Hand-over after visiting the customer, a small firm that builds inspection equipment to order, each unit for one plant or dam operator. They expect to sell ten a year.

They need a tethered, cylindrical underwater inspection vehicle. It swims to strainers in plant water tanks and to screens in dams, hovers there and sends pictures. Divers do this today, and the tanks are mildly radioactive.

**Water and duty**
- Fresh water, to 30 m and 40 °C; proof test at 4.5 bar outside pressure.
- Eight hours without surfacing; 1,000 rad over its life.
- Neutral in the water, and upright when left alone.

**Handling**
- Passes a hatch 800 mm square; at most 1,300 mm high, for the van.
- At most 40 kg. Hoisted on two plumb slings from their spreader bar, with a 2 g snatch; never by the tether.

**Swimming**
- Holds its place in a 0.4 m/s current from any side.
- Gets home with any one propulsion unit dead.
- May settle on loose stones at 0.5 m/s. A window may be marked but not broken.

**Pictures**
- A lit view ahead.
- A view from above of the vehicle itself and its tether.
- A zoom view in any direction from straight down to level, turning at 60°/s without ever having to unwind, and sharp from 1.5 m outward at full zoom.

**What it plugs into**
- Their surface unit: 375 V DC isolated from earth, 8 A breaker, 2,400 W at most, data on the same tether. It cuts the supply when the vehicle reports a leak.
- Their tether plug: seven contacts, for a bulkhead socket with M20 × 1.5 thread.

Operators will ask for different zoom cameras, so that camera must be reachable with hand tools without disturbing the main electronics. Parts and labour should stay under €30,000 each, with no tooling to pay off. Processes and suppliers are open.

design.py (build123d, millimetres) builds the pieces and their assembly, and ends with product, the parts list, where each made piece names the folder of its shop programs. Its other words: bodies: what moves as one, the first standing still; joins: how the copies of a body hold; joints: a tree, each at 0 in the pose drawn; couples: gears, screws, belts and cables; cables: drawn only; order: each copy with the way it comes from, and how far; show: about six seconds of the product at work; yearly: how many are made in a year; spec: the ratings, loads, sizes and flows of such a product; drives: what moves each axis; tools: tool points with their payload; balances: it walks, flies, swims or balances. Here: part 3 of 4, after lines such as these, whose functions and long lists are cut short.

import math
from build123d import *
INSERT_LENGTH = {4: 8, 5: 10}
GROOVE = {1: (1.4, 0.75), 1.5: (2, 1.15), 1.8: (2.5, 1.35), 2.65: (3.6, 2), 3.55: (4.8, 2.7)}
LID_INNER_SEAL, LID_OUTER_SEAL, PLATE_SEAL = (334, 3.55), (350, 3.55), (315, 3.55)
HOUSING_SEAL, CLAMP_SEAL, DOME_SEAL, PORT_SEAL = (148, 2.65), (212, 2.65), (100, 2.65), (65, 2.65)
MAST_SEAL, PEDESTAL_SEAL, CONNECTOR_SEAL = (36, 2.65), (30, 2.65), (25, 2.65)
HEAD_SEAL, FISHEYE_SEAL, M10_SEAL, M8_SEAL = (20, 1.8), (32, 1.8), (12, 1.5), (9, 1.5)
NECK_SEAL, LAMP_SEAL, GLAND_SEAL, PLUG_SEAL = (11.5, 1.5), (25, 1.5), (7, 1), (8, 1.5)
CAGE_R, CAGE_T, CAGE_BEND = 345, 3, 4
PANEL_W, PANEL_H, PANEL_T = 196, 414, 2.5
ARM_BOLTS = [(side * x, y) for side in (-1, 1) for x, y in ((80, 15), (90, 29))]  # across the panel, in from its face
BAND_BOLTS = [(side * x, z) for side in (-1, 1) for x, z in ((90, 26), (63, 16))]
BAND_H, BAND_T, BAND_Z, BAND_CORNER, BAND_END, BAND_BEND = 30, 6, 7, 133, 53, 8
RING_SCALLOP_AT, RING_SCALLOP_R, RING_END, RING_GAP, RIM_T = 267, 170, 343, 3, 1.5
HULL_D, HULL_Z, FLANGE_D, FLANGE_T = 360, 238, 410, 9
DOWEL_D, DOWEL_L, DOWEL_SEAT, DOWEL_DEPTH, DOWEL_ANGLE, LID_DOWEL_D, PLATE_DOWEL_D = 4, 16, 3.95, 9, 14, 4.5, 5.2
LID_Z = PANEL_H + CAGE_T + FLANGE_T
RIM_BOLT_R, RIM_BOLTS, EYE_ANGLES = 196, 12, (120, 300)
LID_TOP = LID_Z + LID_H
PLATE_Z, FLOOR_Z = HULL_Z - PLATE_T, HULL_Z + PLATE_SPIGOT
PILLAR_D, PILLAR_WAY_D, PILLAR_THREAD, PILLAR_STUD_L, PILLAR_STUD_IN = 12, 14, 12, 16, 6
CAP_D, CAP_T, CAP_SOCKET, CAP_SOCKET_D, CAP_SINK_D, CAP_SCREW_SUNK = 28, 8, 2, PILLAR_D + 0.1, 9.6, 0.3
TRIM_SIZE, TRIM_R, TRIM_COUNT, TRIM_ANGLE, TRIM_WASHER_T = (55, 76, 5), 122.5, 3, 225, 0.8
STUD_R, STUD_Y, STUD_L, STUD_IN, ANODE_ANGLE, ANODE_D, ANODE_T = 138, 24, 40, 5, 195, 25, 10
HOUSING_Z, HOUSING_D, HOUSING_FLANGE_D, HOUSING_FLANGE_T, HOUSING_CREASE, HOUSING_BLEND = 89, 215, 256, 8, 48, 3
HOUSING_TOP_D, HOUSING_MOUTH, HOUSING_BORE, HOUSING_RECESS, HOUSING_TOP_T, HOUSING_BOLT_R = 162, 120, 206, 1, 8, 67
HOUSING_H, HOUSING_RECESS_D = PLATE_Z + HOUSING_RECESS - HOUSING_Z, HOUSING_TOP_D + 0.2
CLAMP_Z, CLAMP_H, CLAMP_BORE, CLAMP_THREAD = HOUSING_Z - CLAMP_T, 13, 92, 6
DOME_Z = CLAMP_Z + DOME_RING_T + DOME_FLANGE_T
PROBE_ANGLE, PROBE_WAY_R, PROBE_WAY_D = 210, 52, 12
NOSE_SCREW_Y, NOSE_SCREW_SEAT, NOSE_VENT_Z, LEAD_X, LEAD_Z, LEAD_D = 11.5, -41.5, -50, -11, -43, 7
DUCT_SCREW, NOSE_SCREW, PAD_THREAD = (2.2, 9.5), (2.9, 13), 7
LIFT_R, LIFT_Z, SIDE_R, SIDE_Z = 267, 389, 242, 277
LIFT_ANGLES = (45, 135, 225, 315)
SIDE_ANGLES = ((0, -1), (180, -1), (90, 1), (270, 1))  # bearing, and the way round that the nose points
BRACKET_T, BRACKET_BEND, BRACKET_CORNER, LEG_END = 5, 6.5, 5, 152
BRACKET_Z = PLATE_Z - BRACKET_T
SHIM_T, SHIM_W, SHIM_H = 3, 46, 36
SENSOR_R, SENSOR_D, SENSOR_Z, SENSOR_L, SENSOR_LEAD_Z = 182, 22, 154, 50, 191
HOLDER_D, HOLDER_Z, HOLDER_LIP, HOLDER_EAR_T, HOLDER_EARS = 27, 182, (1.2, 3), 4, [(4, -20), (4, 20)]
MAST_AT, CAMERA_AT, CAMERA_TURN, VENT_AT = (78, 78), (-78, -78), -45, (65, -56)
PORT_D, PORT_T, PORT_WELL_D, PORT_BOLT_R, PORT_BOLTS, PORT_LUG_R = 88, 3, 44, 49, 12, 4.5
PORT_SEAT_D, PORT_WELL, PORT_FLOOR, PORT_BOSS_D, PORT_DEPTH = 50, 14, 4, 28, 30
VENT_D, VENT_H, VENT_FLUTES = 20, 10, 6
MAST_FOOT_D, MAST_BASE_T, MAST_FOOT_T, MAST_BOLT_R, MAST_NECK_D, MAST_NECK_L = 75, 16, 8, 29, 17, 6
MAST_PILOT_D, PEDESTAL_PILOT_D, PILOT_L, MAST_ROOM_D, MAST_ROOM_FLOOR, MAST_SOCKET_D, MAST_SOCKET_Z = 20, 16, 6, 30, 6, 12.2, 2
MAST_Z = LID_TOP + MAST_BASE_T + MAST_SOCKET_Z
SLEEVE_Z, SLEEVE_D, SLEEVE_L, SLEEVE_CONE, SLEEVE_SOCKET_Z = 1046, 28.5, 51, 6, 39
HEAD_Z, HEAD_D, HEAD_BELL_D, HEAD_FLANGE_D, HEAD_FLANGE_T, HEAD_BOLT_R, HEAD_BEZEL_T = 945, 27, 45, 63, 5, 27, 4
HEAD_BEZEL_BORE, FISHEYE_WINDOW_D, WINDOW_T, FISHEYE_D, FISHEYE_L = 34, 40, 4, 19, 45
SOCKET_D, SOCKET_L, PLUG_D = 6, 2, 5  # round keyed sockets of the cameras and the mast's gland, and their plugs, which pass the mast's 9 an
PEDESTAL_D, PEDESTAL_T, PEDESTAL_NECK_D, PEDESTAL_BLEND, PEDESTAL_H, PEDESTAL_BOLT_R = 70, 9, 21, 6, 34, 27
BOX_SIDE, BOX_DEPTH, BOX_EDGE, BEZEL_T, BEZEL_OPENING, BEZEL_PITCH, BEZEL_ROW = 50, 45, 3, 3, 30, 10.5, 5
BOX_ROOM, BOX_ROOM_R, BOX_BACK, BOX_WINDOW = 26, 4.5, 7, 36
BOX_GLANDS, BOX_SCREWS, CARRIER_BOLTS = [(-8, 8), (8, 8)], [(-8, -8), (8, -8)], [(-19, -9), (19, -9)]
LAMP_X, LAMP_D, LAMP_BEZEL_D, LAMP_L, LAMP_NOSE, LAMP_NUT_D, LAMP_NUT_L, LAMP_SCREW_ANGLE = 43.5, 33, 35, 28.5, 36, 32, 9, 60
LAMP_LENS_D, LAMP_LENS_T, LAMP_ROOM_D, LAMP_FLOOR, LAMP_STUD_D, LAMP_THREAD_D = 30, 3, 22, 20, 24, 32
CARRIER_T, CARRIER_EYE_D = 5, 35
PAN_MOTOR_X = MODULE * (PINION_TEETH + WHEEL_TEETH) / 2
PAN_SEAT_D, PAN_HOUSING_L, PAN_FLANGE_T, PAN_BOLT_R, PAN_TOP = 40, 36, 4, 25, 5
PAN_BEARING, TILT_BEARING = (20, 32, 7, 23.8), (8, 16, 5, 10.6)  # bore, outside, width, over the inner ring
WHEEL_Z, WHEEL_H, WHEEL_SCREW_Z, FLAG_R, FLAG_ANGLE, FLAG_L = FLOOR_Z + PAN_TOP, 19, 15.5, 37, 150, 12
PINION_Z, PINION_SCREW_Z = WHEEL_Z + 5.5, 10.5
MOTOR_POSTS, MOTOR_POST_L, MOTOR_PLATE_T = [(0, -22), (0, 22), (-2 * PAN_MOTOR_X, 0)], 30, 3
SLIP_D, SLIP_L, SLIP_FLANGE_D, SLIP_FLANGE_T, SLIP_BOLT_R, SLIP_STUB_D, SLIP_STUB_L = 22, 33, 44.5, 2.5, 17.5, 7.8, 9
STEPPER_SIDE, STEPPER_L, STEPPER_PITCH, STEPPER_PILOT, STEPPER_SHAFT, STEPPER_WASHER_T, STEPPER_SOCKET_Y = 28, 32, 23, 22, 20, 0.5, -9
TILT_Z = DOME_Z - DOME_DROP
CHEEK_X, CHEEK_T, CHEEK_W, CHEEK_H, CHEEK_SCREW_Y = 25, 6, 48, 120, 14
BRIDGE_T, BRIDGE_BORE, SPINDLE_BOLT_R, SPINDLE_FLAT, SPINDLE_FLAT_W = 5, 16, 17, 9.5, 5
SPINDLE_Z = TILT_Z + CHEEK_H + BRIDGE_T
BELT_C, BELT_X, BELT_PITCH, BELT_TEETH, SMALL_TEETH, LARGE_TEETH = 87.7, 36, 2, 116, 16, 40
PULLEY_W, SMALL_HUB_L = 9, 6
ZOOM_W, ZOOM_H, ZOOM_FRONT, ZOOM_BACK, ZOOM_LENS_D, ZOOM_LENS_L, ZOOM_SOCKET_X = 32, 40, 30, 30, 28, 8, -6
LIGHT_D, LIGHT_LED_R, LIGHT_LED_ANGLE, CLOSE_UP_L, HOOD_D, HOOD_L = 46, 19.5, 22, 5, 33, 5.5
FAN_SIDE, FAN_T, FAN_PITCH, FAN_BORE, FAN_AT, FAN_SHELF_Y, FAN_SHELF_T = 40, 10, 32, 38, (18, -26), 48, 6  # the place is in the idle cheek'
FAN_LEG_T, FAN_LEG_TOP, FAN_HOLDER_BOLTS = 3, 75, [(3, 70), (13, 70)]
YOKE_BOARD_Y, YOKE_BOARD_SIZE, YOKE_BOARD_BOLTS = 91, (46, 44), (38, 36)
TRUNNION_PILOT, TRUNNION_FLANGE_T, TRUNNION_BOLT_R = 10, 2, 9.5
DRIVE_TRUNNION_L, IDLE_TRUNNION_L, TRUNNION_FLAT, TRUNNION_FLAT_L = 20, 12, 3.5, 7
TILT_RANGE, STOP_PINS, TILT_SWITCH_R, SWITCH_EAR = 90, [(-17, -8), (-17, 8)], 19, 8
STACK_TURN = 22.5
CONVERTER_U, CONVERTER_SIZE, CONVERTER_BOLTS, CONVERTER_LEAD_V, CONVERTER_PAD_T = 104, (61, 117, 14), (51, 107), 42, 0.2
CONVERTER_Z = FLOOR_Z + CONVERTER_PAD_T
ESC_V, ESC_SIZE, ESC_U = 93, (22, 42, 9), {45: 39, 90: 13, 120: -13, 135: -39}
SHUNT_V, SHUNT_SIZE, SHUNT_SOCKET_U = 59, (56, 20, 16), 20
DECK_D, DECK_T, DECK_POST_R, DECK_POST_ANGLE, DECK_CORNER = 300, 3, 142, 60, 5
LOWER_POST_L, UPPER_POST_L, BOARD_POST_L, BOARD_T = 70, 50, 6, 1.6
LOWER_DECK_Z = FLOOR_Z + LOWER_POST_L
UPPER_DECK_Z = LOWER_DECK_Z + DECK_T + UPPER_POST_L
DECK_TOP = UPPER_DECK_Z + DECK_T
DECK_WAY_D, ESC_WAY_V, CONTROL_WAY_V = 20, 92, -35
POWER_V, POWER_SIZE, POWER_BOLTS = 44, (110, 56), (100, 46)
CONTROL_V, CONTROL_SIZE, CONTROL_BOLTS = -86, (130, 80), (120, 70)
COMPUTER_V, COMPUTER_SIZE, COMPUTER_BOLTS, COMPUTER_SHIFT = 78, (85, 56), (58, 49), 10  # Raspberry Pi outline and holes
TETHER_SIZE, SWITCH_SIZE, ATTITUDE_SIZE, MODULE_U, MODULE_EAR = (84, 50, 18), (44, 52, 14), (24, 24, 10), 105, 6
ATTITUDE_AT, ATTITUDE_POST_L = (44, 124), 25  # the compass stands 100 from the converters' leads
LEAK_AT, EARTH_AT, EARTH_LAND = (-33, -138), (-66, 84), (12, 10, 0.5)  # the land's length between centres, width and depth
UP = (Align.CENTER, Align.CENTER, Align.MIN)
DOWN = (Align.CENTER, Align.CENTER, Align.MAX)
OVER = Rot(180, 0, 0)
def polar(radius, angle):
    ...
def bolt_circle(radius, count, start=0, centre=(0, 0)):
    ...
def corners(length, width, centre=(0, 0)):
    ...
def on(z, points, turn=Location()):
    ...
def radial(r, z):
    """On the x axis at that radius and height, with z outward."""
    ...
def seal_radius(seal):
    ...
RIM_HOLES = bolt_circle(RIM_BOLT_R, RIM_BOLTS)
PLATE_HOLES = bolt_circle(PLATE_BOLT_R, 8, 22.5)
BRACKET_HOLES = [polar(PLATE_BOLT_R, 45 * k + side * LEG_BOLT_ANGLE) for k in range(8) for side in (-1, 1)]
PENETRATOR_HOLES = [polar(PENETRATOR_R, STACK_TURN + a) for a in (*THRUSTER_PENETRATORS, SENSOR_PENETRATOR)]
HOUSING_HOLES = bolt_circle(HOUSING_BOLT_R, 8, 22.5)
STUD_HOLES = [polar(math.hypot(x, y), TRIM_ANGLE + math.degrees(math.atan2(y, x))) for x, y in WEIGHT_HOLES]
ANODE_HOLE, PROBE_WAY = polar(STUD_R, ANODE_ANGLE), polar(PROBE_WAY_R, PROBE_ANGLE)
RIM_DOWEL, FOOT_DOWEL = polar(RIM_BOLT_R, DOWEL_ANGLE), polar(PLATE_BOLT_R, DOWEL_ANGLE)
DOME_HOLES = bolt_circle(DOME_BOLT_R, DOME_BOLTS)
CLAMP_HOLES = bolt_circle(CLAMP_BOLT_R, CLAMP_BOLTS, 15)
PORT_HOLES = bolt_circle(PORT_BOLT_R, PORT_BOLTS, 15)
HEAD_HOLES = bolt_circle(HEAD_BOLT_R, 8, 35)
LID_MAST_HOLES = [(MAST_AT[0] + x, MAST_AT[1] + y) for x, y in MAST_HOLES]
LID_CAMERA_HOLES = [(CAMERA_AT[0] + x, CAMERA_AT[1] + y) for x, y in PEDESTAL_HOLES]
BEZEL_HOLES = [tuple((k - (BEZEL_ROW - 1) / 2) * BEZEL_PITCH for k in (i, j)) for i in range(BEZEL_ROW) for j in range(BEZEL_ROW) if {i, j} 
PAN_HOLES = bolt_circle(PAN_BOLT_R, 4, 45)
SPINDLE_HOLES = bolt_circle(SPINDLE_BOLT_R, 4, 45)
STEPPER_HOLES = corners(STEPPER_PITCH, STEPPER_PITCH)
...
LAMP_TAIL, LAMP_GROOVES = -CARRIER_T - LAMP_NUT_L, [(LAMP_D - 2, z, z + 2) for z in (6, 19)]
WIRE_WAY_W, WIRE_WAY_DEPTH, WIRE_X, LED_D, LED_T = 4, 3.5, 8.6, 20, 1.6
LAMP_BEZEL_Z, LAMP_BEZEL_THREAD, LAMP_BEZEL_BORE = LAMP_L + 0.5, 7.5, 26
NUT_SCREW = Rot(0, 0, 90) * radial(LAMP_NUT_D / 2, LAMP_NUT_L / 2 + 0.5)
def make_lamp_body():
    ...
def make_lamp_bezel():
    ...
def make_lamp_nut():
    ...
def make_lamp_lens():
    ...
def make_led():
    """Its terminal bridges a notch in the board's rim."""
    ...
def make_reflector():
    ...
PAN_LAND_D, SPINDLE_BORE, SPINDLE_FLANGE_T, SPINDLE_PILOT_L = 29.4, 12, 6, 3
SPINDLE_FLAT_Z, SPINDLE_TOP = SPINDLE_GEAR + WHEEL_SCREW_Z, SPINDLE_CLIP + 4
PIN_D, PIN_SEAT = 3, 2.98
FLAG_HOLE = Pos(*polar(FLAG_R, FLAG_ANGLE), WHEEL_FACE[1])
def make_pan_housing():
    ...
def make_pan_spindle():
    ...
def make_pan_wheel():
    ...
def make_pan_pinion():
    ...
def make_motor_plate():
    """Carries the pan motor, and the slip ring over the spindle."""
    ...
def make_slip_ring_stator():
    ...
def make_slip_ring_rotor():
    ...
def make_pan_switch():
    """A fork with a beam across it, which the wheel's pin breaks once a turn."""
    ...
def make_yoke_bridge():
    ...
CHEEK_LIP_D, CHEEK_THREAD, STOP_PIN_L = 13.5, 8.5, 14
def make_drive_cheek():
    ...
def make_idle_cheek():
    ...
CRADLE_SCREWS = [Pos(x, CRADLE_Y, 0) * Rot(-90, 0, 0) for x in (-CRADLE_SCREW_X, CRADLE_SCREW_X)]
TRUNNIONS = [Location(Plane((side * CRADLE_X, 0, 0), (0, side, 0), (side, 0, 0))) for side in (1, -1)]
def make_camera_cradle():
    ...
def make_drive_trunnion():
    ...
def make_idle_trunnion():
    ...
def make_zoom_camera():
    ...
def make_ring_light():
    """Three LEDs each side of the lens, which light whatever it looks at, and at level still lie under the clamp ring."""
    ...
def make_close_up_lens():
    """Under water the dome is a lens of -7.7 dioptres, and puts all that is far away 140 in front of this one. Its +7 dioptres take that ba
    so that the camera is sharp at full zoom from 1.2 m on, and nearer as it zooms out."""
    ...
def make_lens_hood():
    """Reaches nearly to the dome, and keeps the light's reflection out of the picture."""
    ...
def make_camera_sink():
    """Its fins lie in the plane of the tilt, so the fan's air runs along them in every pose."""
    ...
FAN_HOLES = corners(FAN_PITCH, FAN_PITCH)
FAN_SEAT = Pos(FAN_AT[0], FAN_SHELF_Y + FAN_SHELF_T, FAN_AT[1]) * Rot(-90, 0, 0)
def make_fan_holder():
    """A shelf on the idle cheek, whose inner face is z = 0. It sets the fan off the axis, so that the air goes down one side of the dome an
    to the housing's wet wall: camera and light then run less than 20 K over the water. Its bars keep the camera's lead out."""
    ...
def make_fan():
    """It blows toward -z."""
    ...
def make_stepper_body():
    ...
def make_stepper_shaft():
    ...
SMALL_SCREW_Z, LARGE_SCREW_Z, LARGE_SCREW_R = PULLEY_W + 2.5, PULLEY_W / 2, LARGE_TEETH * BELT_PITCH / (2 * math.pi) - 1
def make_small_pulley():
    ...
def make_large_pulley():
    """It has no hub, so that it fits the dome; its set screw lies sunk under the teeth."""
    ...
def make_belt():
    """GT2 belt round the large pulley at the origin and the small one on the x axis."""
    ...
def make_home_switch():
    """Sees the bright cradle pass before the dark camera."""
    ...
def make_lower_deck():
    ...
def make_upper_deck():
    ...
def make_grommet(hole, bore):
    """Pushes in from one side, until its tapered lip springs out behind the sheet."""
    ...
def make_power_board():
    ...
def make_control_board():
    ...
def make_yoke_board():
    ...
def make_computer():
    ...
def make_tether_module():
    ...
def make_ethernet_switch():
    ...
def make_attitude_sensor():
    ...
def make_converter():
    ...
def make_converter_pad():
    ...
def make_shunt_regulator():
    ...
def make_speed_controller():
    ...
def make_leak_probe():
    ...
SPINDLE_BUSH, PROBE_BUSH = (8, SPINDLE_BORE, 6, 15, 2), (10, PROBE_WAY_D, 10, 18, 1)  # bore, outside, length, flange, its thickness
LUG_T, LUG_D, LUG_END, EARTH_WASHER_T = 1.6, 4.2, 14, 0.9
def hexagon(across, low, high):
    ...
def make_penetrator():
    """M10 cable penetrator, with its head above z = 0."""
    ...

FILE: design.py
GLAND_H, GLAND_SOCKET_DEPTH = 8, 5


def gland(d, across, length, seal):
    with BuildPart() as piece:
        add(hexagon(across, 0, 4))
        revolve(half_section([(0, -length), (d / 2, -length, 0.4), (d / 2, 4), (d / 2 + 0.5, 4), (d / 2 + 0.5, GLAND_H, 0.6), (0, GLAND_H)]), Axis.Z)
        seal_groove(OVER, seal)
    return piece.part


def make_lamp_gland():
    with BuildPart() as piece:
        add(gland(6, 11, 7, GLAND_SEAL))
        holes([Pos(0, 0, GLAND_H)], 3.9, 7 + GLAND_H)
    return piece.part


def make_mast_gland():
    """Four contacts run through its potting, so no lead and no plug has to."""
    with BuildPart() as piece:
        add(gland(*MAST_GLAND))
        holes([Pos(0, 0, GLAND_H), Pos(0, 0, -MAST_GLAND[2]) * OVER], PLUG_D, GLAND_SOCKET_DEPTH)
    return piece.part


def make_vent_body():
    with BuildPart() as vent:
        revolve(half_section([(2, -24), (5, -24, 0.8), (5, 0), (VENT_D / 2, 0, 0.3), (VENT_D / 2, VENT_H, 1), (7, VENT_H), (7, VENT_H - 3), (3, VENT_H - 3), (3, -4), (2, -4)]), Axis.Z)
        seal_groove(OVER, M10_SEAL)
        holes(on(VENT_H, bolt_circle(VENT_D / 2 + 1.5, VENT_FLUTES)), 5, VENT_H)
    return vent.part


def make_vent_plug():
    with BuildPart() as plug:
        revolve(half_section([(0, -8), (3, -8, 0.5), (3, 0), (6.9, 0), (6.9, 4, 0.5), (0, 4)]), Axis.Z)
        add(hexagon(4, 1, 4), mode=Mode.SUBTRACT)
        seal_groove(OVER, PLUG_SEAL)
    return plug.part


CONNECTOR_PINS = bolt_circle(9, 6, 20)


def make_connector_shell():
    """Wet-mate bulkhead socket, M20 x 1.5, seated at z = 0."""
    with BuildPart() as shell:
        revolve(half_section([(0, -17), (10, -17, 1), (10, 0), (17, 0), (17, 11, 0.5), (14.5, 11), (14.5, 5), (0, 5)]), Axis.Z)
        seal_groove(OVER, CONNECTOR_SEAL)
        with Locations((0, 0, 11)):
            Box(36, 3, 2, align=DOWN, mode=Mode.SUBTRACT)  # slots for a ring key
    return shell.part


def make_connector_insert():
    with BuildPart() as insert:
        with Locations((0, 0, 5)):
            Cylinder(14.5, 9, align=UP)
        with Locations(*on(14, CONNECTOR_PINS[::2] + [(0, 0)])):
            Cylinder(3.5, 5, align=UP)
    return insert.part


def make_connector_contact():
    return turned([(0, 0), (3.5, 0), (3.5, 6, 1.5), (0, 6)])


def make_eye_bolt():
    with BuildPart() as eye:
        revolve(half_section([(0, -30), (2.5, -30, 0.5), (2.5, 0), (6.5, 0), (6.5, 3), (3.8, 12), (0, 12)]), Axis.Z)
        with Locations(Pos(0, 0, 21) * Rot(0, 90, 0) * Rot(0, 0, 180)):
            Torus(8.8, 2.3)
    return eye.part


def screw(profile, d, length, key, top):
    with BuildPart() as piece:
        revolve(half_section([(0, -length), (d / 2, -length, 0.12 * d), (d / 2, 0), *profile, (0, top)]), Axis.Z)
        add(hexagon(key, 0.45 * top, top), mode=Mode.SUBTRACT)
    return piece.part


def make_cap_screw(d, length):
    head, key = {2.5: (4.5, 2), 3: (5.5, 2.5), 4: (7, 3), 5: (8.5, 4)}[d]
    return screw([(head / 2, 0), (head / 2, d, 0.09 * d)], d, length, key, d)


def make_button_screw(d, length):
    head, high = 1.9 * d, 0.55 * d
    return screw([(head / 2, 0), (head / 2, 0.15 * high), (0.45 * head, 0.4 * high), (0.34 * head, 0.75 * high), (0.2 * head, high)], d, length, {3: 2, 4: 2.5, 5: 3}[d], high)


def make_countersunk_screw(d, length):
    with BuildPart() as piece:
        revolve(half_section([(0, -length), (d / 2, -length, 0.12 * d), (d / 2, -0.62 * d), (1.12 * d, 0), (0, 0)]), Axis.Z)
        add(hexagon(2 * d / 3, -0.4 * d, 0), mode=Mode.SUBTRACT)
    return piece.part


def make_tapping_screw(d, length):
    return turned([(0, -length), (0.1 * d, -length), (d / 2, 0.8 * d - length), (d / 2, 0), (0.95 * d, 0), (0.95 * d, 0.48 * d), (0.63 * d, 0.83 * d), (0, 0.83 * d)])


def make_set_screw(d, length):
    with BuildPart() as piece:
        revolve(half_section([(0, -length), (d / 2, -length, 0.12 * d), (d / 2, 0), (0, 0)]), Axis.Z)
        add(hexagon(d / 2, -0.39 * length, 0), mode=Mode.SUBTRACT)
    return piece.part


def make_dog_screw():
    with BuildPart() as piece:
        revolve(half_section([(0, -DOG_SCREW_L), (DOG_D / 2, -DOG_SCREW_L, 0.2), (DOG_D / 2, DOG_L - DOG_SCREW_L), (2.5, DOG_L - DOG_SCREW_L, 0.5), (2.5, 0), (0, 0)]), Axis.Z)
        add(hexagon(2.5, -3, 0), mode=Mode.SUBTRACT)
    return piece.part


def make_stud(d, length):
    return turned([(0, -length), (d / 2, -length, 0.12 * d), (d / 2, 0), (0, 0)])


def make_nut(d, across, high, collar=0):
    with BuildPart() as nut:
        add(hexagon(across, 0, high))
        if collar:
            with Locations((0, 0, high)):
                Cone(0.47 * across, 0.4 * across, collar, align=UP)
        holes([OVER], d, high + collar)
    return nut.part


def make_bush(bore, outside, length, flange, thick):
    """Flanged plastic bush, made oversize for a hole of H7."""
    return turned([(bore / 2, thick - length), (outside / 2, thick - length, 0.3), (outside / 2, 0), (flange / 2, 0), (flange / 2, thick), (bore / 2, thick, 0.2)])


def make_washer(bore, outside, thick):
    return turned(tube_profile(outside, bore, 0, thick))


def make_spring_washer():
    with BuildPart() as washer:
        add(make_washer(4.1, 7.6, EARTH_WASHER_T))
        with Locations(Pos(3, 0, EARTH_WASHER_T / 2) * Rot(30, 0, 0)):
            Box(3, 0.3, 3, mode=Mode.SUBTRACT)
    return washer.part


def make_earth_lug():
    """The wire leaves its barrel along x."""
    with BuildPart() as lug:
        with BuildSketch():
            Circle(4)
            Rectangle(8, 4, align=(Align.MIN, Align.CENTER))
        extrude(amount=LUG_T)
        with BuildSketch(Plane.YZ.offset(LUG_END)), Locations((0, LUG_D / 2)):
            Circle(LUG_D / 2)
        extrude(amount=-7)
        holes([radial(LUG_END, LUG_D / 2)], 2.6, 7)
        holes([Pos(0, 0, LUG_T)], 4.3, LUG_T)
    return lug.part


def make_insert(d):
    return turned(tube_profile(d + 1, d, -INSERT_LENGTH[d], 0))


def make_standoff(d, length, stud):
    with BuildPart() as post:
        add(hexagon({2.5: 5, 3: 5.5, 4: 7}[d], 0, length))
        Cylinder(d / 2, stud, align=DOWN)
        holes([Pos(0, 0, length)], d, standoff_depth(d, length))
    return post.part


def standoff_depth(d, length):
    return min(2.5 * d, length - 1)


def make_o_ring(seal):
    with BuildPart() as ring:
        Torus(seal_radius(seal), seal[1] / 2)
    return ring.part


def make_inner_ring(bearing):
    bore, _, width, inner = bearing
    return turned([(bore / 2, 0, 0.2), (inner / 2, 0), (inner / 2, width), (bore / 2, width, 0.2)])


def make_outer_ring(bearing):
    bore, outside, width, inner = bearing
    shield = outside / 2 - (inner - bore) / 2
    return turned([(shield, 0), (outside / 2, 0, 0.2), (outside / 2, width, 0.2), (shield, width), (shield, width - 0.3), (inner / 2 + 0.05, width - 0.3), (inner / 2 + 0.05, 0.3), (shield, 0.3)])


def make_circlip():
    with BuildPart() as ring:
        with BuildSketch():
            with Locations((0, 0.5)):
                Circle(11.6)
            with Locations((-3.8, -9.5), (3.8, -9.5)):
                Rectangle(4, 7)
            Circle(9.5, mode=Mode.SUBTRACT)
            Rectangle(3.6, 15, align=(Align.CENTER, Align.MAX), mode=Mode.SUBTRACT)
            with Locations((-3.8, -11), (3.8, -11)):
                Circle(1, mode=Mode.SUBTRACT)
        extrude(amount=1.2)
    return ring.part

def make_pin(d, length):
    return turned([(0, 0), (d / 2, 0, 0.1 * d), (d / 2, length, 0.1 * d), (0, length)])


# ---------------------------------------------------------------- Where each copy stands

QUARTERS = [Rot(0, 0, 90 * k) for k in range(4)]
PANELS = [turn * Pos(0, -CAGE_R, 0) for turn in QUARTERS]
BRACKETS = [Rot(0, 0, angle) * Pos(0, 0, BRACKET_Z) for angle in (*LIFT_ANGLES, *[a for a, _ in SIDE_ANGLES])]
THRUSTERS = [Rot(0, 0, angle) * Pos(LIFT_R, 0, LIFT_Z) for angle in LIFT_ANGLES] + [Rot(0, 0, angle) * Pos(SIDE_R, 0, SIDE_Z) * Rot(90 * way, 0, 0) for angle, way in SIDE_ANGLES]
HOLDER = BRACKETS[3] * Pos(SENSOR_R, 0, 0)
RIM_TOP = LID_Z + FLANGE_T + RIM_T
EYE_HOLES = [polar(RIM_BOLT_R, angle) for angle in EYE_ANGLES]
PORT, MAST, VENT = Pos(0, 0, LID_TOP), Pos(*MAST_AT, LID_TOP), Pos(*VENT_AT, LID_TOP)
CONNECTOR, HEAD = PORT * Pos(0, 0, -PORT_WELL), Pos(0, 0, HEAD_Z)
PEDESTAL_AT = Pos(*CAMERA_AT, LID_TOP) * Rot(0, 0, CAMERA_TURN)
BOX = PEDESTAL_AT * Pos(0, BOX_DEPTH / 2, PEDESTAL_H + BOX_SIDE / 2) * Rot(90, 0, 0)
LAMPS = [BOX * Pos(side * LAMP_X, 0, 0) for side in (-1, 1)]
GLANDS = [lamp * Pos(0, 0, LAMP_TAIL) * OVER for lamp in LAMPS] + [BOX * at for at in on(0, BOX_GLANDS, OVER)]
PENETRATORS = on(PLATE_Z, PENETRATOR_HOLES, OVER)
TRIM = Pos(0, 0, PLATE_Z) * Rot(0, 0, TRIM_ANGLE)
TRIM_STACK = TRIM_WASHER_T + TRIM_COUNT * TRIM_SIZE[2]
PROBE = Rot(0, 0, PROBE_ANGLE) * Pos(0, 0, CLAMP_Z + CLAMP_H)
MAST_GLAND_AT = MAST * Pos(0, 0, -PILOT_L) * OVER
LAMP_NUTS = [lamp * Pos(0, 0, LAMP_TAIL) * Rot(0, 0, side * LAMP_SCREW_ANGLE) for lamp, side in zip(LAMPS, (1, -1))]
PAN_SWITCH = Rot(0, 0, FLAG_ANGLE) * Pos(FLAG_R, 0, FLOOR_Z)
PAN_MOTOR_Z = FLOOR_Z + MOTOR_POST_L + MOTOR_PLATE_T
PAN_MOTOR = Pos(PAN_MOTOR_X, 0, PAN_MOTOR_Z) * OVER
TILT = Pos(0, 0, TILT_Z)
CHEEKS = [TILT * Location(Plane((side * CHEEK_X, 0, 0), (0, side, 0), (side, 0, 0))) for side in (1, -1)]
TILT_MOTOR = CHEEKS[0] * Pos(0, BELT_C, 0)
SMALL_PULLEY = TILT_MOTOR * Pos(0, 0, BELT_X - CHEEK_X - PULLEY_W / 2)
LARGE_PULLEY = CHEEKS[0] * Pos(0, 0, BELT_X - CHEEK_X - PULLEY_W / 2)
FAN = CHEEKS[1] * FAN_SEAT
YOKE_BOARD = CHEEKS[1] * Pos(0, YOKE_BOARD_Y, CHEEK_T + BOARD_POST_L)
TILT_SWITCH = CHEEKS[1] * Pos(0, TILT_SWITCH_R, 0) * OVER
PAN_BEARINGS = on(FLOOR_Z - PAN_HOUSING_L, [(0, 0)]) + on(WHEEL_Z - PAN_BEARING[2], [(0, 0)])
STACK = Rot(0, 0, STACK_TURN)
BANKS = [STACK, STACK * Rot(0, 0, 180)]
EARTH = STACK * Pos(*EARTH_AT, FLOOR_Z - EARTH_LAND[2]) * Rot(0, 0, 180)
ATTITUDE_Z = DECK_TOP + ATTITUDE_POST_L
POWER_Z, CONTROL_Z = LOWER_DECK_Z + DECK_T + BOARD_POST_L, DECK_TOP + BOARD_POST_L


def each(frames, *places):
    return [frame * place for frame in frames for place in places]


PLACES = {
    "Guard panel": PANELS,
    "Band section": each(QUARTERS, Pos(0, 0, BAND_Z)),
    "Top ring half": each(QUARTERS[::2], Pos(0, 0, PANEL_H)),
    "Rim ring": [Pos(0, 0, LID_Z + FLANGE_T)],
    "Arm screw": each(PANELS, *on(PANEL_H + CAGE_T, ARM_BOLTS)),
    "Arm nut": each(PANELS, *on(PANEL_H - PANEL_T, ARM_BOLTS, OVER)),
    "Band screw": each(PANELS, *[Pos(x, 0, z) * Rot(90, 0, 0) for x, z in BAND_BOLTS]),
    "Band nut": each(PANELS, *[Pos(x, PANEL_T + BAND_T, z) * Rot(-90, 0, 0) for x, z in BAND_BOLTS]),
    "Rim screw": on(RIM_TOP, [hole for hole in RIM_HOLES if all(math.dist(hole, eye) > 1 for eye in EYE_HOLES)]),
    "Eye bolt": [Rot(0, 0, angle) * Pos(RIM_BOLT_R, 0, RIM_TOP) * Rot(0, 0, 90) for angle in EYE_ANGLES],
    "Rim nut": on(PANEL_H, RIM_HOLES, OVER),
    "Barrel": [Pos(0, 0, HULL_Z)],
    "Lid": [Pos(0, 0, LID_Z)],
    "Lid inner seal": [Pos(0, 0, LID_Z + sum(LID_GROOVE[1:]) / 2)],
    "Lid outer seal": [seated(Pos(0, 0, LID_Z), LID_OUTER_SEAL)],
    "Barrel insert": on(HULL_Z, PLATE_HOLES + BRACKET_HOLES, OVER),
    "Dowel": [Pos(*RIM_DOWEL, LID_Z - DOWEL_DEPTH), Pos(*FOOT_DOWEL, HULL_Z + DOWEL_DEPTH) * OVER],
    "Bottom plate": [Pos(0, 0, PLATE_Z)],
    "Plate seal": [seated(Pos(0, 0, HULL_Z), PLATE_SEAL)],
    "Plate screw": on(PLATE_Z, PLATE_HOLES, OVER),
    "Pillar": each([STACK], *on(FLOOR_Z, PILLARS)),
    "Pillar stud": each([STACK], *on(FLOOR_Z - PILLAR_STUD_IN + PILLAR_STUD_L, PILLARS)),
    "Pillar cap": each([STACK], *on(LID_Z + LID_CEILING - CAP_T, PILLARS)),
    "Pillar screw": each([STACK], *on(LID_Z + LID_CEILING - CAP_SCREW_SUNK, PILLARS)),
    "Trim weight": [TRIM * Pos(0, 0, -TRIM_WASHER_T - TRIM_SIZE[2] * (k + 1)) for k in range(TRIM_COUNT)],
    "Trim stud": on(PLATE_Z + STUD_IN, STUD_HOLES),
    "Trim washer": on(PLATE_Z, STUD_HOLES, OVER) + on(PLATE_Z - TRIM_STACK, STUD_HOLES, OVER),
    "Trim nut": on(PLATE_Z - TRIM_STACK - TRIM_WASHER_T, STUD_HOLES, OVER),
    "Anode": on(PLATE_Z, [ANODE_HOLE], OVER),
    "Penetrator": PENETRATORS,
    "Penetrator seal": [seated(at * OVER, M10_SEAL) for at in PENETRATORS],
    "Penetrator nut": on(FLOOR_Z, PENETRATOR_HOLES),
    "Lower housing": [Pos(0, 0, HOUSING_Z)],
    "Housing seal": [seated(Pos(0, 0, PLATE_Z + HOUSING_RECESS) * OVER, HOUSING_SEAL)],
    "Housing screw": on(HOUSING_Z + HOUSING_H - HOUSING_TOP_T, HOUSING_HOLES, OVER),
    "Dome": [Pos(0, 0, DOME_Z)],
    "Dome seal": [seated(Pos(0, 0, DOME_Z) * OVER, DOME_SEAL)],
    "Dome ring": [Pos(0, 0, CLAMP_Z)],
    "Dome screw": on(CLAMP_Z, DOME_HOLES, OVER),
    "Dome probe": [PROBE],
    "Probe bush": on(FLOOR_Z, [PROBE_WAY]),
    "Clamp ring": [Pos(0, 0, CLAMP_Z)],
    "Clamp seal": [seated(Pos(0, 0, HOUSING_Z) * OVER, CLAMP_SEAL)],
    "Clamp screw": on(CLAMP_Z, CLAMP_HOLES, OVER),
    "Clamp nut": on(HOUSING_Z + HOUSING_FLANGE_T, CLAMP_HOLES),
    "Lift bracket": BRACKETS[:4],
    "Side bracket": BRACKETS[4:],
    "Bracket screw": on(BRACKET_Z, BRACKET_HOLES, OVER),
    "Thruster shim": each(THRUSTERS[:4], PAD),
    "Lift pad screw": each(THRUSTERS[:4], *[PAD * at for at in on(SHIM_T + BRACKET_T, PAD_HOLES)]),
    "Side pad screw": each(THRUSTERS[4:], *[PAD * at for at in on(BRACKET_T, PAD_HOLES)]),
    "Duct": THRUSTERS,
    "Motor base": THRUSTERS,
    "Duct screw": each(THRUSTERS, *ARM_SCREWS),
    "Nose cone": THRUSTERS,
    "Nose screw": each(THRUSTERS, *on(NOSE_SCREW_SEAT, NOSE_SCREWS, OVER)),
    "Thruster stator": THRUSTERS,
    "Thruster rotor": THRUSTERS,
    "Right propeller": THRUSTERS[::2],
    "Left propeller": THRUSTERS[1::2],
    "Sensor holder": [HOLDER],
    "Holder screw": each([HOLDER], *on(-HOLDER_EAR_T, HOLDER_EARS, OVER)),
    "Depth sensor": [HOLDER * Pos(0, 0, SENSOR_Z - BRACKET_Z)],
    "Lid insert M4": on(LID_TOP, PORT_HOLES + LID_CAMERA_HOLES),
    "Lid insert M5": on(LID_TOP, LID_MAST_HOLES),
    "Port ring": [PORT],
    "Port seal": [seated(PORT, PORT_SEAL)],
    "Port screw": on(LID_TOP + PORT_T, PORT_HOLES),
    "Connector shell": [CONNECTOR],
    "Connector insert": [CONNECTOR],
    "Connector contact": each([CONNECTOR], *on(14, CONNECTOR_PINS[1::2])),
    "Connector seal": [seated(CONNECTOR * OVER, CONNECTOR_SEAL)],
    "Vent body": [VENT],
    "Vent plug": [VENT * Pos(0, 0, VENT_H - 3)],
    "Plug seal": [seated(VENT * Pos(0, 0, VENT_H - 3) * OVER, PLUG_SEAL)],
    "Vent seal": [seated(VENT * OVER, M10_SEAL)],
    "Mast base": [MAST],
    "Mast gland": [MAST_GLAND_AT],
    "Mast gland seal": [seated(MAST_GLAND_AT * OVER, M8_SEAL)],
    "Mast seal": [seated(MAST, MAST_SEAL), seated(MAST * Pos(0, 0, MAST_BASE_T), MAST_SEAL)],
    "Mast foot": [MAST * Pos(0, 0, MAST_BASE_T)],
    "Mast screw": on(LID_TOP + MAST_BASE_T + MAST_FOOT_T, LID_MAST_HOLES),
    "Mast tube": [Pos(*MAST_AT, MAST_Z) * Rot(0, 0, 225)],
    "Mast sleeve": [Pos(0, 0, SLEEVE_Z)],
    "Mast head": [HEAD],
    "Head seal": [HEAD * Pos(0, 0, sum(HEAD_GROOVE[1:]) / 2)],
    "Fisheye sleeve": [HEAD * Pos(0, 0, WINDOW_T)],
    "Fisheye camera": [HEAD * Pos(0, 0, WINDOW_T + 1)],
    "Fisheye seal": [seated(HEAD * Pos(0, 0, WINDOW_T) * OVER, FISHEYE_SEAL)],
    "Fisheye window": [HEAD],
    "Mast bezel": [HEAD * Pos(0, 0, -HEAD_BEZEL_T)],
    "Head screw": on(HEAD_Z - HEAD_BEZEL_T, HEAD_HOLES, OVER),
    "Head nut": [Pos(0, 0, HEAD_Z + HEAD_FLANGE_T) * Pos(x, y) for x, y in HEAD_HOLES],
    "Camera pedestal": [PEDESTAL_AT],
    "Pedestal seal": [seated(PEDESTAL_AT, PEDESTAL_SEAL)],
    "Pedestal screw": on(LID_TOP + PEDESTAL_T, LID_CAMERA_HOLES),
    "Neck seal": [PEDESTAL_AT * Pos(0, 0, sum(NECK_GROOVE[1:]) / 2)],
    "Camera housing": [BOX],
    "Dog screw": [BOX * Pos(*BOX_LOCK, BOX_DEPTH / 2 - DOG_R - DOG_SCREW_L) * OVER],
    "Camera holder": [BOX * Pos(0, 0, BOX_BACK)],
    "Front camera": [BOX * Pos(0, 0, BOX_BACK + BOX_HOLDER_L)],
    "Camera screw": each([BOX], *on(BOX_BACK + BOX_HOLDER_L + FRONT_BOARD_T, BOX_SCREWS)),
    "Window seal": [BOX * Pos(0, 0, BOX_DEPTH - WINDOW_T - GROOVE[BOX_SEAL_CORD][1] / 2)],
    "Camera window": [BOX * Pos(0, 0, BOX_DEPTH - WINDOW_T)],
    "Camera bezel": [BOX * Pos(0, 0, BOX_DEPTH)],
    "Bezel screw": each([BOX], *on(BOX_DEPTH + BEZEL_T, BEZEL_HOLES)),
    "Lamp carrier": [BOX * Pos(0, 0, -CARRIER_T)],
    "Carrier screw": each([BOX], *on(-CARRIER_T, CARRIER_BOLTS, OVER)),
    "Lamp body": LAMPS,
    "Lamp nut": LAMP_NUTS,
    "Lamp screw": each(LAMP_NUTS, NUT_SCREW),
    "LED": each(LAMPS, Pos(0, 0, LAMP_FLOOR)),
    "Reflector": each(LAMPS, Pos(0, 0, LAMP_FLOOR + LED_T)),
    "Lamp seal": each(LAMPS, seated(Pos(0, 0, LAMP_NOSE), LAMP_SEAL)),
    "Lamp lens": each(LAMPS, Pos(0, 0, LAMP_NOSE)),
    "Lamp bezel": each(LAMPS, Pos(0, 0, LAMP_BEZEL_Z)),
    "Lamp gland": GLANDS,
    "Gland seal": [seated(at * OVER, GLAND_SEAL) for at in GLANDS],
    "Pan housing": [Pos(0, 0, FLOOR_Z)],
    "Pan housing screw": on(FLOOR_Z + PAN_FLANGE_T, PAN_HOLES),
    "Pan outer ring": PAN_BEARINGS,
    "Pan inner ring": PAN_BEARINGS,
    "Pan spindle": [Pos(0, 0, SPINDLE_Z)],
    "Pan wheel": [Pos(0, 0, WHEEL_Z)],
    "Pan flag": [Pos(0, 0, WHEEL_Z - FLAG_L) * FLAG_HOLE],
    "Spindle liner": [Pos(0, 0, SPINDLE_Z + SPINDLE_TOP), Pos(0, 0, SPINDLE_Z - SPINDLE_PILOT_L) * OVER],
    "Wheel screw": [Rot(0, 0, 90) * radial(SPINDLE_FLAT + 6, WHEEL_Z + WHEEL_SCREW_Z)],
    "Circlip": [Pos(0, 0, WHEEL_Z + WHEEL_H)],
    "Pan pinion": [Pos(PAN_MOTOR_X, 0, PINION_Z)],
    "Pinion screw": [radial(PAN_MOTOR_X + 6, PINION_Z + PINION_SCREW_Z), SMALL_PULLEY * radial(6, SMALL_SCREW_Z)],
    "Stepper body": [PAN_MOTOR, TILT_MOTOR],
    "Stepper shaft": [PAN_MOTOR, TILT_MOTOR],
    "Motor post": on(FLOOR_Z, MOTOR_POST_HOLES),
    "Motor plate": [Pos(PAN_MOTOR_X, 0, FLOOR_Z + MOTOR_POST_L)],
    "Motor plate screw": on(PAN_MOTOR_Z, MOTOR_POST_HOLES),
    "Slip ring stator": [Pos(0, 0, PAN_MOTOR_Z)],
    "Slip ring rotor": [Pos(0, 0, PAN_MOTOR_Z)],
    "Slip ring screw": on(PAN_MOTOR_Z + SLIP_FLANGE_T, SLIP_HOLES),
    "Stepper washer": each([PAN_MOTOR, TILT_MOTOR], *on(MOTOR_PLATE_T, STEPPER_HOLES)),
    "Stepper screw": each([PAN_MOTOR, TILT_MOTOR], *on(MOTOR_PLATE_T + STEPPER_WASHER_T, STEPPER_HOLES)),
    "Pan switch": [PAN_SWITCH],
    "Home switch": [TILT_SWITCH],
    "Switch screw": each([PAN_SWITCH, TILT_SWITCH], Pos(0, -SWITCH_EAR, 2)),
    "Yoke bridge": [Pos(0, 0, SPINDLE_Z - BRIDGE_T)],
    "Bridge screw": on(SPINDLE_Z - BRIDGE_T, SPINDLE_HOLES, OVER),
    "Cheek screw": on(SPINDLE_Z, BRIDGE_HOLES),
    "Drive cheek": CHEEKS[:1],
    "Idle cheek": CHEEKS[1:],
    "Tilt outer ring": CHEEKS,
    "Tilt inner ring": CHEEKS,
    "Stop pin": each(CHEEKS[:1], *on(CHEEK_T, STOP_PINS, OVER)),
    "Small pulley": [SMALL_PULLEY],
    "Large pulley": [LARGE_PULLEY],
    "Pulley screw": [LARGE_PULLEY * radial(TRUNNION_FLAT + 6, LARGE_SCREW_Z)],
    "Belt": [CHEEKS[0] * Pos(0, 0, BELT_X - CHEEK_X) * Rot(0, 0, 90)],
    "Camera cradle": [TILT],
    "Zoom camera": [TILT],
    "Ring light": [TILT * Pos(0, 0, -ZOOM_FRONT)],
    "Close-up lens": [TILT * Pos(0, 0, -ZOOM_FRONT)],
    "Lens hood": [TILT * Pos(0, 0, -ZOOM_FRONT - CLOSE_UP_L)],
    "Camera sink": [TILT * Pos(0, -ZOOM_H / 2, 0) * Rot(90, 0, 0)],
    "Fan holder": CHEEKS[1:],
    "Fan holder screw": each(CHEEKS[1:], *on(-FAN_LEG_T, FAN_HOLDER_BOLTS, OVER)),
    "Fan": [FAN],
    "Fan screw": each([FAN], *on(FAN_T, FAN_HOLES)),
    "Yoke post": each(CHEEKS[1:], *on(CHEEK_T, YOKE_POSTS)),
    "Yoke board": [YOKE_BOARD],
    "Yoke board screw": each([YOKE_BOARD], *on(BOARD_T, corners(*YOKE_BOARD_BOLTS))),
    "Cradle screw": each([TILT], *CRADLE_SCREWS),
    "Drive trunnion": [TILT * TRUNNIONS[0]],
    "Idle trunnion": [TILT * TRUNNIONS[1]],
    "Trunnion screw": each([TILT * at for at in TRUNNIONS], *on(TRUNNION_FLANGE_T, TRUNNION_HOLES)),
    "Converter pad": each(BANKS, Pos(CONVERTER_U, 0, FLOOR_Z)),
    "Converter": each(BANKS, Pos(CONVERTER_U, 0, CONVERTER_Z)),
    "Converter screw": on(CONVERTER_Z + CONVERTER_SIZE[2], CONVERTER_HOLES),
    "Shunt regulator": each(BANKS, Pos(0, SHUNT_V, FLOOR_Z)),
    "Speed controller": each(BANKS, *[Pos(u, ESC_V, FLOOR_Z) for u in ESC_U.values()]),
    "Leak probe": [STACK * Pos(*LEAK_AT, FLOOR_Z)],
    "Earth lug": [EARTH],
    "Earth washer": [EARTH * Pos(0, 0, LUG_T)],
    "Earth screw": [EARTH * Pos(0, 0, LUG_T + EARTH_WASHER_T)],
    "Lower post": each([STACK], *on(FLOOR_Z, DECK_POSTS)),
    "Lower deck": [STACK * Pos(0, 0, LOWER_DECK_Z)],
    "Upper post": each([STACK], *on(LOWER_DECK_Z + DECK_T, DECK_POSTS)),
    "Upper deck": [STACK * Pos(0, 0, UPPER_DECK_Z)],
    "Grommet": each([STACK], *on(LOWER_DECK_Z, DECK_WAYS), *on(UPPER_DECK_Z, DECK_WAYS)),
    "Deck screw": each([STACK], *on(DECK_TOP, DECK_POSTS)),
    "Board post": each([STACK], *on(LOWER_DECK_Z + DECK_T, POWER_POSTS), *on(DECK_TOP, CONTROL_POSTS)),
    "Board screw": each([STACK], *on(POWER_Z + BOARD_T, POWER_POSTS), *on(CONTROL_Z + BOARD_T, CONTROL_POSTS)),
    "Computer post": each([STACK], *on(DECK_TOP, COMPUTER_POSTS)),
    "Computer screw": each([STACK], *on(CONTROL_Z + BOARD_T, COMPUTER_POSTS)),
    "Power board": each(BANKS, Pos(0, POWER_V, POWER_Z)),
    "Control board": [STACK * Pos(0, CONTROL_V, CONTROL_Z)],
    "Computer": [STACK * Pos(0, COMPUTER_V, CONTROL_Z)],
    "Tether module": [STACK * Pos(0, 0, DECK_TOP)],
    "Ethernet switch": [STACK * Pos(-MODULE_U, 0, DECK_TOP)],
    "Sensor post": each([STACK], *on(DECK_TOP, ATTITUDE_POSTS)),
    "Attitude sensor": [STACK * Pos(*ATTITUDE_AT, ATTITUDE_Z)],
    "Module screw": each([STACK], *on(DECK_TOP + 2, MODULE_HOLES), *on(ATTITUDE_Z + 2, ATTITUDE_POSTS)),
}


def copies(name, piece):
    return [place * piece for place in PLACES[name]]


if __name__ == "__main__":
    assembly = Compound(children=[
        *copies("Guard panel", make_guard_panel()),  # Guard panel
        *copies("Band section", make_band_section()),  # Band section
        *copies("Top ring half", make_top_ring_half()),  # Top ring half
        *copies("Rim ring", make_rim_ring()),  # Rim ring
        *copies("Arm screw", make_button_screw(5, 14)),  # Arm screw
        *copies("Arm nut", make_nut(5, 8, 4.7, 1.5)),  # Arm nut
        *copies("Band screw", make_button_screw(5, 16)),  # Band screw
        *copies("Band nut", make_nut(5, 8, 4.7, 1.5)),  # Band nut
        *copies("Rim screw", make_cap_screw(5, 30)),  # Rim screw
        *copies("Eye bolt", make_eye_bolt()),  # Eye bolt
        *copies("Rim nut", make_nut(5, 8, 4.7, 1.5)),  # Rim nut
        *copies("Barrel", make_barrel()),  # Barrel
        *copies("Lid", make_lid()),  # Lid
        *copies("Lid inner seal", make_o_ring(LID_INNER_SEAL)),  # Lid inner seal
        *copies("Lid outer seal", make_o_ring(LID_OUTER_SEAL)),  # Lid outer seal
        *copies("Barrel insert", make_insert(5)),  # Barrel insert
        *copies("Dowel", make_pin(DOWEL_D, DOWEL_L)),  # Dowel
        *copies("Bottom plate", make_bottom_plate()),  # Bottom plate
        *copies("Plate seal", make_o_ring(PLATE_SEAL)),  # Plate seal
        *copies("Plate screw", make_cap_screw(5, 16)),  # Plate screw
        *copies("Pillar", make_pillar()),  # Pillar
        *copies("Pillar stud", make_set_screw(4, PILLAR_STUD_L)),  # Pillar stud
        *copies("Pillar cap", make_pillar_cap()),  # Pillar cap
        *copies("Pillar screw", make_countersunk_screw(4, 16)),  # Pillar screw
        *copies("Trim weight", make_trim_weight()),  # Trim weight
        *copies("Trim stud", make_stud(4, STUD_L)),  # Trim stud
        *copies("Trim washer", make_washer(4.3, 9, TRIM_WASHER_T)),  # Trim washer
        *copies("Trim nut", make_nut(4, 7, 3.2, 1.8)),  # Trim nut
        *copies("Anode", make_anode()),  # Anode
        *copies("Penetrator", make_penetrator()),  # Penetrator
        *copies("Penetrator seal", make_o_ring(M10_SEAL)),  # Penetrator seal
        *copies("Penetrator nut", make_nut(10, 16, 5)),  # Penetrator nut
        *copies("Lower housing", make_lower_housing()),  # Lower housing
        *copies("Housing seal", make_o_ring(HOUSING_SEAL)),  # Housing seal
        *copies("Housing screw", make_cap_screw(5, 16)),  # Housing screw
        *copies("Dome", make_dome()),  # Dome
        *copies("Dome seal", make_o_ring(DOME_SEAL)),  # Dome seal
        *copies("Dome ring", make_dome_ring()),  # Dome ring
        *copies("Dome screw", make_countersunk_screw(3, 8)),  # Dome screw
        *copies("Dome probe", make_dome_probe()),  # Dome probe
        *copies("Probe bush", make_bush(*PROBE_BUSH)),  # Probe bush
        *copies("Clamp ring", make_clamp_ring()),  # Clamp ring
        *copies("Clamp seal", make_o_ring(CLAMP_SEAL)),  # Clamp seal
        *copies("Clamp screw", make_cap_screw(5, 25)),  # Clamp screw
        *copies("Clamp nut", make_nut(5, 8, 4.7, 1.5)),  # Clamp nut
        *copies("Lift bracket", make_lift_bracket()),  # Lift bracket
        *copies("Side bracket", make_side_bracket()),  # Side bracket

        *copies("Bracket screw", make_cap_screw(5, 20)),  # Bracket screw
        *copies("Thruster shim", make_thruster_shim()),  # Thruster shim
        *copies("Lift pad screw", make_cap_screw(3, 12)),  # Lift pad screw
        *copies("Side pad screw", make_cap_screw(3, 10)),  # Side pad screw
        *copies("Duct", make_duct()),  # Duct
        *copies("Motor base", make_motor_base()),  # Motor base
        *copies("Duct screw", make_tapping_screw(*DUCT_SCREW)),  # Duct screw
        *copies("Nose cone", make_nose_cone()),  # Nose cone
        *copies("Nose screw", make_tapping_screw(*NOSE_SCREW)),  # Nose screw
        *copies("Thruster stator", make_thruster_stator()),  # Thruster stator
        *copies("Thruster rotor", make_thruster_rotor()),  # Thruster rotor
        *copies("Right propeller", make_right_propeller()),  # Right propeller
        *copies("Left propeller", make_left_propeller()),  # Left propeller
        *copies("Sensor holder", make_sensor_holder()),  # Sensor holder
        *copies("Holder screw", make_button_screw(4, 8)),  # Holder screw
        *copies("Depth sensor", make_depth_sensor()),  # Depth sensor
        *copies("Lid insert M4", make_insert(4)),  # Lid insert M4
        *copies("Lid insert M5", make_insert(5)),  # Lid insert M5
        *copies("Port ring", make_port_ring()),  # Port ring
        *copies("Port seal", make_o_ring(PORT_SEAL)),  # Port seal
        *copies("Port screw", make_cap_screw(4, 10)),  # Port screw
        *copies("Connector shell", make_connector_shell()),  # Connector shell
        *copies("Connector insert", make_connector_insert()),  # Connector insert
        *copies("Connector contact", make_connector_contact()),  # Connector contact
        *copies("Connector seal", make_o_ring(CONNECTOR_SEAL)),  # Connector seal
        *copies("Vent body", make_vent_body()),  # Vent body
        *copies("Vent plug", make_vent_plug()),  # Vent plug
        *copies("Plug seal", make_o_ring(PLUG_SEAL)),  # Plug seal
        *copies("Vent seal", make_o_ring(M10_SEAL)),  # Vent seal
        *copies("Mast base", make_mast_base()),  # Mast base
        *copies("Mast gland", make_mast_gland()),  # Mast gland
        *copies("Mast gland seal", make_o_ring(M8_SEAL)),  # Mast gland seal
        *copies("Mast seal", make_o_ring(MAST_SEAL)),  # Mast seal
        *copies("Mast foot", make_mast_foot()),  # Mast foot
        *copies("Mast screw", make_cap_screw(5, 35)),  # Mast screw
        *copies("Mast tube", make_mast_tube()),  # Mast tube
        *copies("Mast sleeve", make_mast_sleeve()),  # Mast sleeve
        *copies("Mast head", make_mast_head()),  # Mast head
        *copies("Head seal", make_o_ring(HEAD_SEAL)),  # Head seal
        *copies("Fisheye sleeve", make_fisheye_sleeve()),  # Fisheye sleeve
        *copies("Fisheye camera", make_fisheye_camera()),  # Fisheye camera
        *copies("Fisheye seal", make_o_ring(FISHEYE_SEAL)),  # Fisheye seal
        *copies("Fisheye window", make_fisheye_window()),  # Fisheye window
        *copies("Mast bezel", make_mast_bezel()),  # Mast bezel
        *copies("Head screw", make_cap_screw(3, 14)),  # Head screw
        *copies("Head nut", make_nut(3, 5.5, 2.4, 1.6)),  # Head nut
        *copies("Camera pedestal", make_camera_pedestal()),  # Camera pedestal
        *copies("Pedestal seal", make_o_ring(PEDESTAL_SEAL)),  # Pedestal seal
        *copies("Pedestal screw", make_button_screw(4, 16)),  # Pedestal screw
        *copies("Neck seal", make_o_ring(NECK_SEAL)),  # Neck seal
        *copies("Camera housing", make_camera_housing()),  # Camera housing
        *copies("Dog screw", make_dog_screw()),  # Dog screw
        *copies("Camera holder", make_camera_holder()),  # Camera holder
        *copies("Front camera", make_front_camera()),  # Front camera
        *copies("Camera screw", make_tapping_screw(2.2, 13)),  # Camera screw
        *copies("Window seal", make_window_seal()),  # Window seal
        *copies("Camera window", make_camera_window()),  # Camera window
        *copies("Camera bezel", make_camera_bezel()),  # Camera bezel
        *copies("Bezel screw", make_button_screw(3, 8)),  # Bezel screw
        *copies("Lamp carrier", make_lamp_carrier()),  # Lamp carrier
        *copies("Carrier screw", make_button_screw(4, 12)),  # Carrier screw
        *copies("Lamp body", make_lamp_body()),  # Lamp body
        *copies("Lamp nut", make_lamp_nut()),  # Lamp nut
        *copies("Lamp screw", make_set_screw(3, 4)),  # Lamp screw
        *copies("LED", make_led()),  # LED
        *copies("Reflector", make_reflector()),  # Reflector
        *copies("Lamp seal", make_o_ring(LAMP_SEAL)),  # Lamp seal
        *copies("Lamp lens", make_lamp_lens()),  # Lamp lens
        *copies("Lamp bezel", make_lamp_bezel()),  # Lamp bezel
        *copies("Lamp gland", make_lamp_gland()),  # Lamp gland
        *copies("Gland seal", make_o_ring(GLAND_SEAL)),  # Gland seal
        *copies("Pan housing", make_pan_housing()),  # Pan housing
        *copies("Pan housing screw", make_button_screw(4, 12)),  # Pan housing screw
        *copies("Pan outer ring", make_outer_ring(PAN_BEARING)),  # Pan outer ring
        *copies("Pan inner ring", make_inner_ring(PAN_BEARING)),  # Pan inner ring
        *copies("Pan spindle", make_pan_spindle()),  # Pan spindle
        *copies("Pan wheel", make_pan_wheel()),  # Pan wheel
        *copies("Pan flag", make_pin(PIN_D, FLAG_L)),  # Pan flag
        *copies("Spindle liner", make_bush(*SPINDLE_BUSH)),  # Spindle liner
        *copies("Wheel screw", make_set_screw(4, 6)),  # Wheel screw
        *copies("Circlip", make_circlip()),  # Circlip
        *copies("Pan pinion", make_pan_pinion()),  # Pan pinion
        *copies("Pinion screw", make_set_screw(3, 4)),  # Pinion screw
        *copies("Stepper body", make_stepper_body()),  # Stepper body
        *copies("Stepper shaft", make_stepper_shaft()),  # Stepper shaft
        *copies("Motor post", make_standoff(3, MOTOR_POST_L, 6)),  # Motor post
        *copies("Motor plate", make_motor_plate()),  # Motor plate
        *copies("Motor plate screw", make_cap_screw(3, 8)),  # Motor plate screw
        *copies("Slip ring stator", make_slip_ring_stator()),  # Slip ring stator
        *copies("Slip ring rotor", make_slip_ring_rotor()),  # Slip ring rotor
        *copies("Slip ring screw", make_button_screw(3, 6)),  # Slip ring screw
        *copies("Stepper washer", make_washer(2.7, 6, STEPPER_WASHER_T)),  # Stepper washer
        *copies("Stepper screw", make_cap_screw(2.5, 6)),  # Stepper screw
        *copies("Pan switch", make_pan_switch()),  # Pan switch
        *copies("Home switch", make_home_switch()),  # Home switch
        *copies("Switch screw", make_button_screw(3, 6)),  # Switch screw
        *copies("Yoke bridge", make_yoke_bridge()),  # Yoke bridge
        *copies("Bridge screw", make_cap_screw(3, 10)),  # Bridge screw
        *copies("Cheek screw", make_cap_screw(3, 12)),  # Cheek screw
        *copies("Drive cheek", make_drive_cheek()),  # Drive cheek
        *copies("Idle cheek", make_idle_cheek()),  # Idle cheek
        *copies("Tilt outer ring", make_outer_ring(TILT_BEARING)),  # Tilt outer ring
        *copies("Tilt inner ring", make_inner_ring(TILT_BEARING)),  # Tilt inner ring
        *copies("Stop pin", make_pin(PIN_D, STOP_PIN_L)),  # Stop pin
        *copies("Small pulley", make_small_pulley()),  # Small pulley
        *copies("Large pulley", make_large_pulley()),  # Large pulley
        *copies("Pulley screw", make_set_screw(3, 6)),  # Pulley screw
        *copies("Belt", make_belt()),  # Belt
        *copies("Camera cradle", make_camera_cradle()),  # Camera cradle
        *copies("Zoom camera", make_zoom_camera()),  # Zoom camera
        *copies("Ring light", make_ring_light()),  # Ring light
        *copies("Close-up lens", make_close_up_lens()),  # Close-up lens
        *copies("Lens hood", make_lens_hood()),  # Lens hood
        *copies("Camera sink", make_camera_sink()),  # Camera sink
        *copies("Fan holder", make_fan_holder()),  # Fan holder
        *copies("Fan holder screw", make_button_screw(3, 8)),  # Fan holder screw
        *copies("Fan", make_fan()),  # Fan
        *copies("Fan screw", make_tapping_screw(2.9, 16)),  # Fan screw
        *copies("Yoke post", make_standoff(3, BOARD_POST_L, 6)),  # Yoke post
        *copies("Yoke board", make_yoke_board()),  # Yoke board
        *copies("Yoke board screw", make_button_screw(3, 6)),  # Yoke board screw
        *copies("Cradle screw", make_button_screw(3, 8)),  # Cradle screw
        *copies("Drive trunnion", make_drive_trunnion()),  # Drive trunnion
        *copies("Idle trunnion", make_idle_trunnion()),  # Idle trunnion
        *copies("Trunnion screw", make_button_screw(3, 5)),  # Trunnion screw
        *copies("Converter pad", make_converter_pad()),  # Converter pad
        *copies("Converter", make_converter()),  # Converter
        *copies("Converter screw", make_cap_screw(3, 20)),  # Converter screw
        *copies("Shunt regulator", make_shunt_regulator()),  # Shunt regulator
        *copies("Speed controller", make_speed_controller()),  # Speed controller
        *copies("Leak probe", make_leak_probe()),  # Leak probe
        *copies("Earth lug", make_earth_lug()),  # Earth lug
        *copies("Earth washer", make_spring_washer()),  # Earth washer
        *copies("Earth screw", make_cap_screw(4, 8)),  # Earth screw
        *copies("Lower post", make_standoff(4, LOWER_POST_L, 6)),  # Lower post
        *copies("Lower deck", make_lower_deck()),  # Lower deck
        *copies("Upper post", make_standoff(4, UPPER_POST_L, 8)),  # Upper post
        *copies("Upper deck", make_upper_deck()),  # Upper deck
        *copies("Grommet", make_grommet(DECK_WAY_D, 15)),  # Grommet
        *copies("Deck screw", make_cap_screw(4, 8)),  # Deck screw
        *copies("Board post", make_standoff(3, BOARD_POST_L, 6)),  # Board post
        *copies("Board screw", make_button_screw(3, 6)),  # Board screw
        *copies("Computer post", make_standoff(2.5, BOARD_POST_L, 6)),  # Computer post
        *copies("Computer screw", make_cap_screw(2.5, 5)),  # Computer screw
        *copies("Power board", make_power_board()),  # Power board
        *copies("Control board", make_control_board()),  # Control board
        *copies("Computer", make_computer()),  # Computer
        *copies("Tether module", make_tether_module()),  # Tether module
        *copies("Ethernet switch", make_ethernet_switch()),  # Ethernet switch
        *copies("Sensor post", make_standoff(3, ATTITUDE_POST_L, 6)),  # Sensor post
        *copies("Attitude sensor", make_attitude_sensor()),  # Attitude sensor
        *copies("Module screw", make_button_screw(3, 6)),  # Module screw
    ])


# ---------------------------------------------------------------- Product


def point(place, x=0, y=0, z=0):
    return [round(v, 2) for v in (place * Pos(x, y, z)).position]


def direction(place, way=(0, 0, 1)):
    return [round(v, 4) + 0 for v in (place * Pos(*way)).position - place.position]


def named(name, *numbers):
    return [f"{name}-{n}" for n in numbers or range(1, len(PLACES[name]) + 1)]


def share(name, k, sets=8):
    """The copies of a piece that belong to set k of so many."""
    count = len(PLACES[name]) // sets
    return named(name, *range(k * count + 1, (k + 1) * count + 1))


def place_of(copy):
    name, _, number = copy.rpartition("-")
    return PLACES[name][int(number) - 1]


def fit(some, travel, way=(0, 0, 1)):
    """Steps that bring the copies in, each from that way in its own axes."""
    steps = {}
    for copy in named(some) if isinstance(some, str) else some:
        steps.setdefault(tuple(direction(place_of(copy), way)), []).append(copy)
    return [{"put": batch, "from": list(start), "travel": travel} for start, batch in steps.items()]


def steer(some, frame, *moves):
    """A step whose way out is several moves, in the axes of that frame."""
    return [{"put": some, "path": [[round(v, 2) + 0 for v in (frame * Pos(*move)).position - frame.position] for move in moves]}]


def from_outside(name, lift, reach):
    """Nuts round the hull's axis, which come in sideways and then down on their screws."""
    return [step for copy in named(name) for step in steer([copy], Rot(0, 0, math.degrees(math.atan2(*point(place_of(copy))[1::-1]))), (0, 0, lift), (reach, 0, 0))]


def first(copy):
    return [{"put": [copy]}]


def group(name, start, travel, *steps):
    return [{"group": name, "steps": [step for some in steps for step in some]}] + ([{"put": ["@" + name], "from": list(start), "travel": travel}] if start else [])


def bring(name, start, travel):
    return [{"put": ["@" + name], "from": list(start), "travel": travel}]


BELOW, ABOVE = (0, 0, -1), (0, 0, 1)
THRUSTER_PARTS = "Duct", "Motor base", "Duct screw", "Nose cone", "Nose screw", "Thruster stator", "Thruster rotor"


def propeller_of(k):
    return f"{('Right', 'Left')[k % 2]} propeller-{k // 2 + 1}"


def thruster_steps(k):
    unit = [copy for name in THRUSTER_PARTS for copy in share(name, k)] + [propeller_of(k)]
    mount = (fit(share("Thruster shim", k, 4), 20) + fit(share("Lift bracket", k, 4), 20, (-1, 0, 0)) + fit(share("Lift pad screw", k, 4), 16) if k < 4 else
             fit(share("Side bracket", k - 4, 4), 20, (-1, 0, 0)) + fit(share("Side pad screw", k - 4, 4), 14))
    return group(f"thruster {k + 1}", None, 0, [{"put": unit}], mount)


def lamp_steps(k):
    own = lambda name: share(name, k, 2)
    return group(f"lamp {k + 1}", direction(BOX), 70,
                 first(*own("Lamp body")), fit(own("LED"), 20), fit(own("Reflector"), 20), fit(own("Lamp seal"), 5), fit(own("Lamp lens"), 5), fit(own("Lamp bezel"), 15))
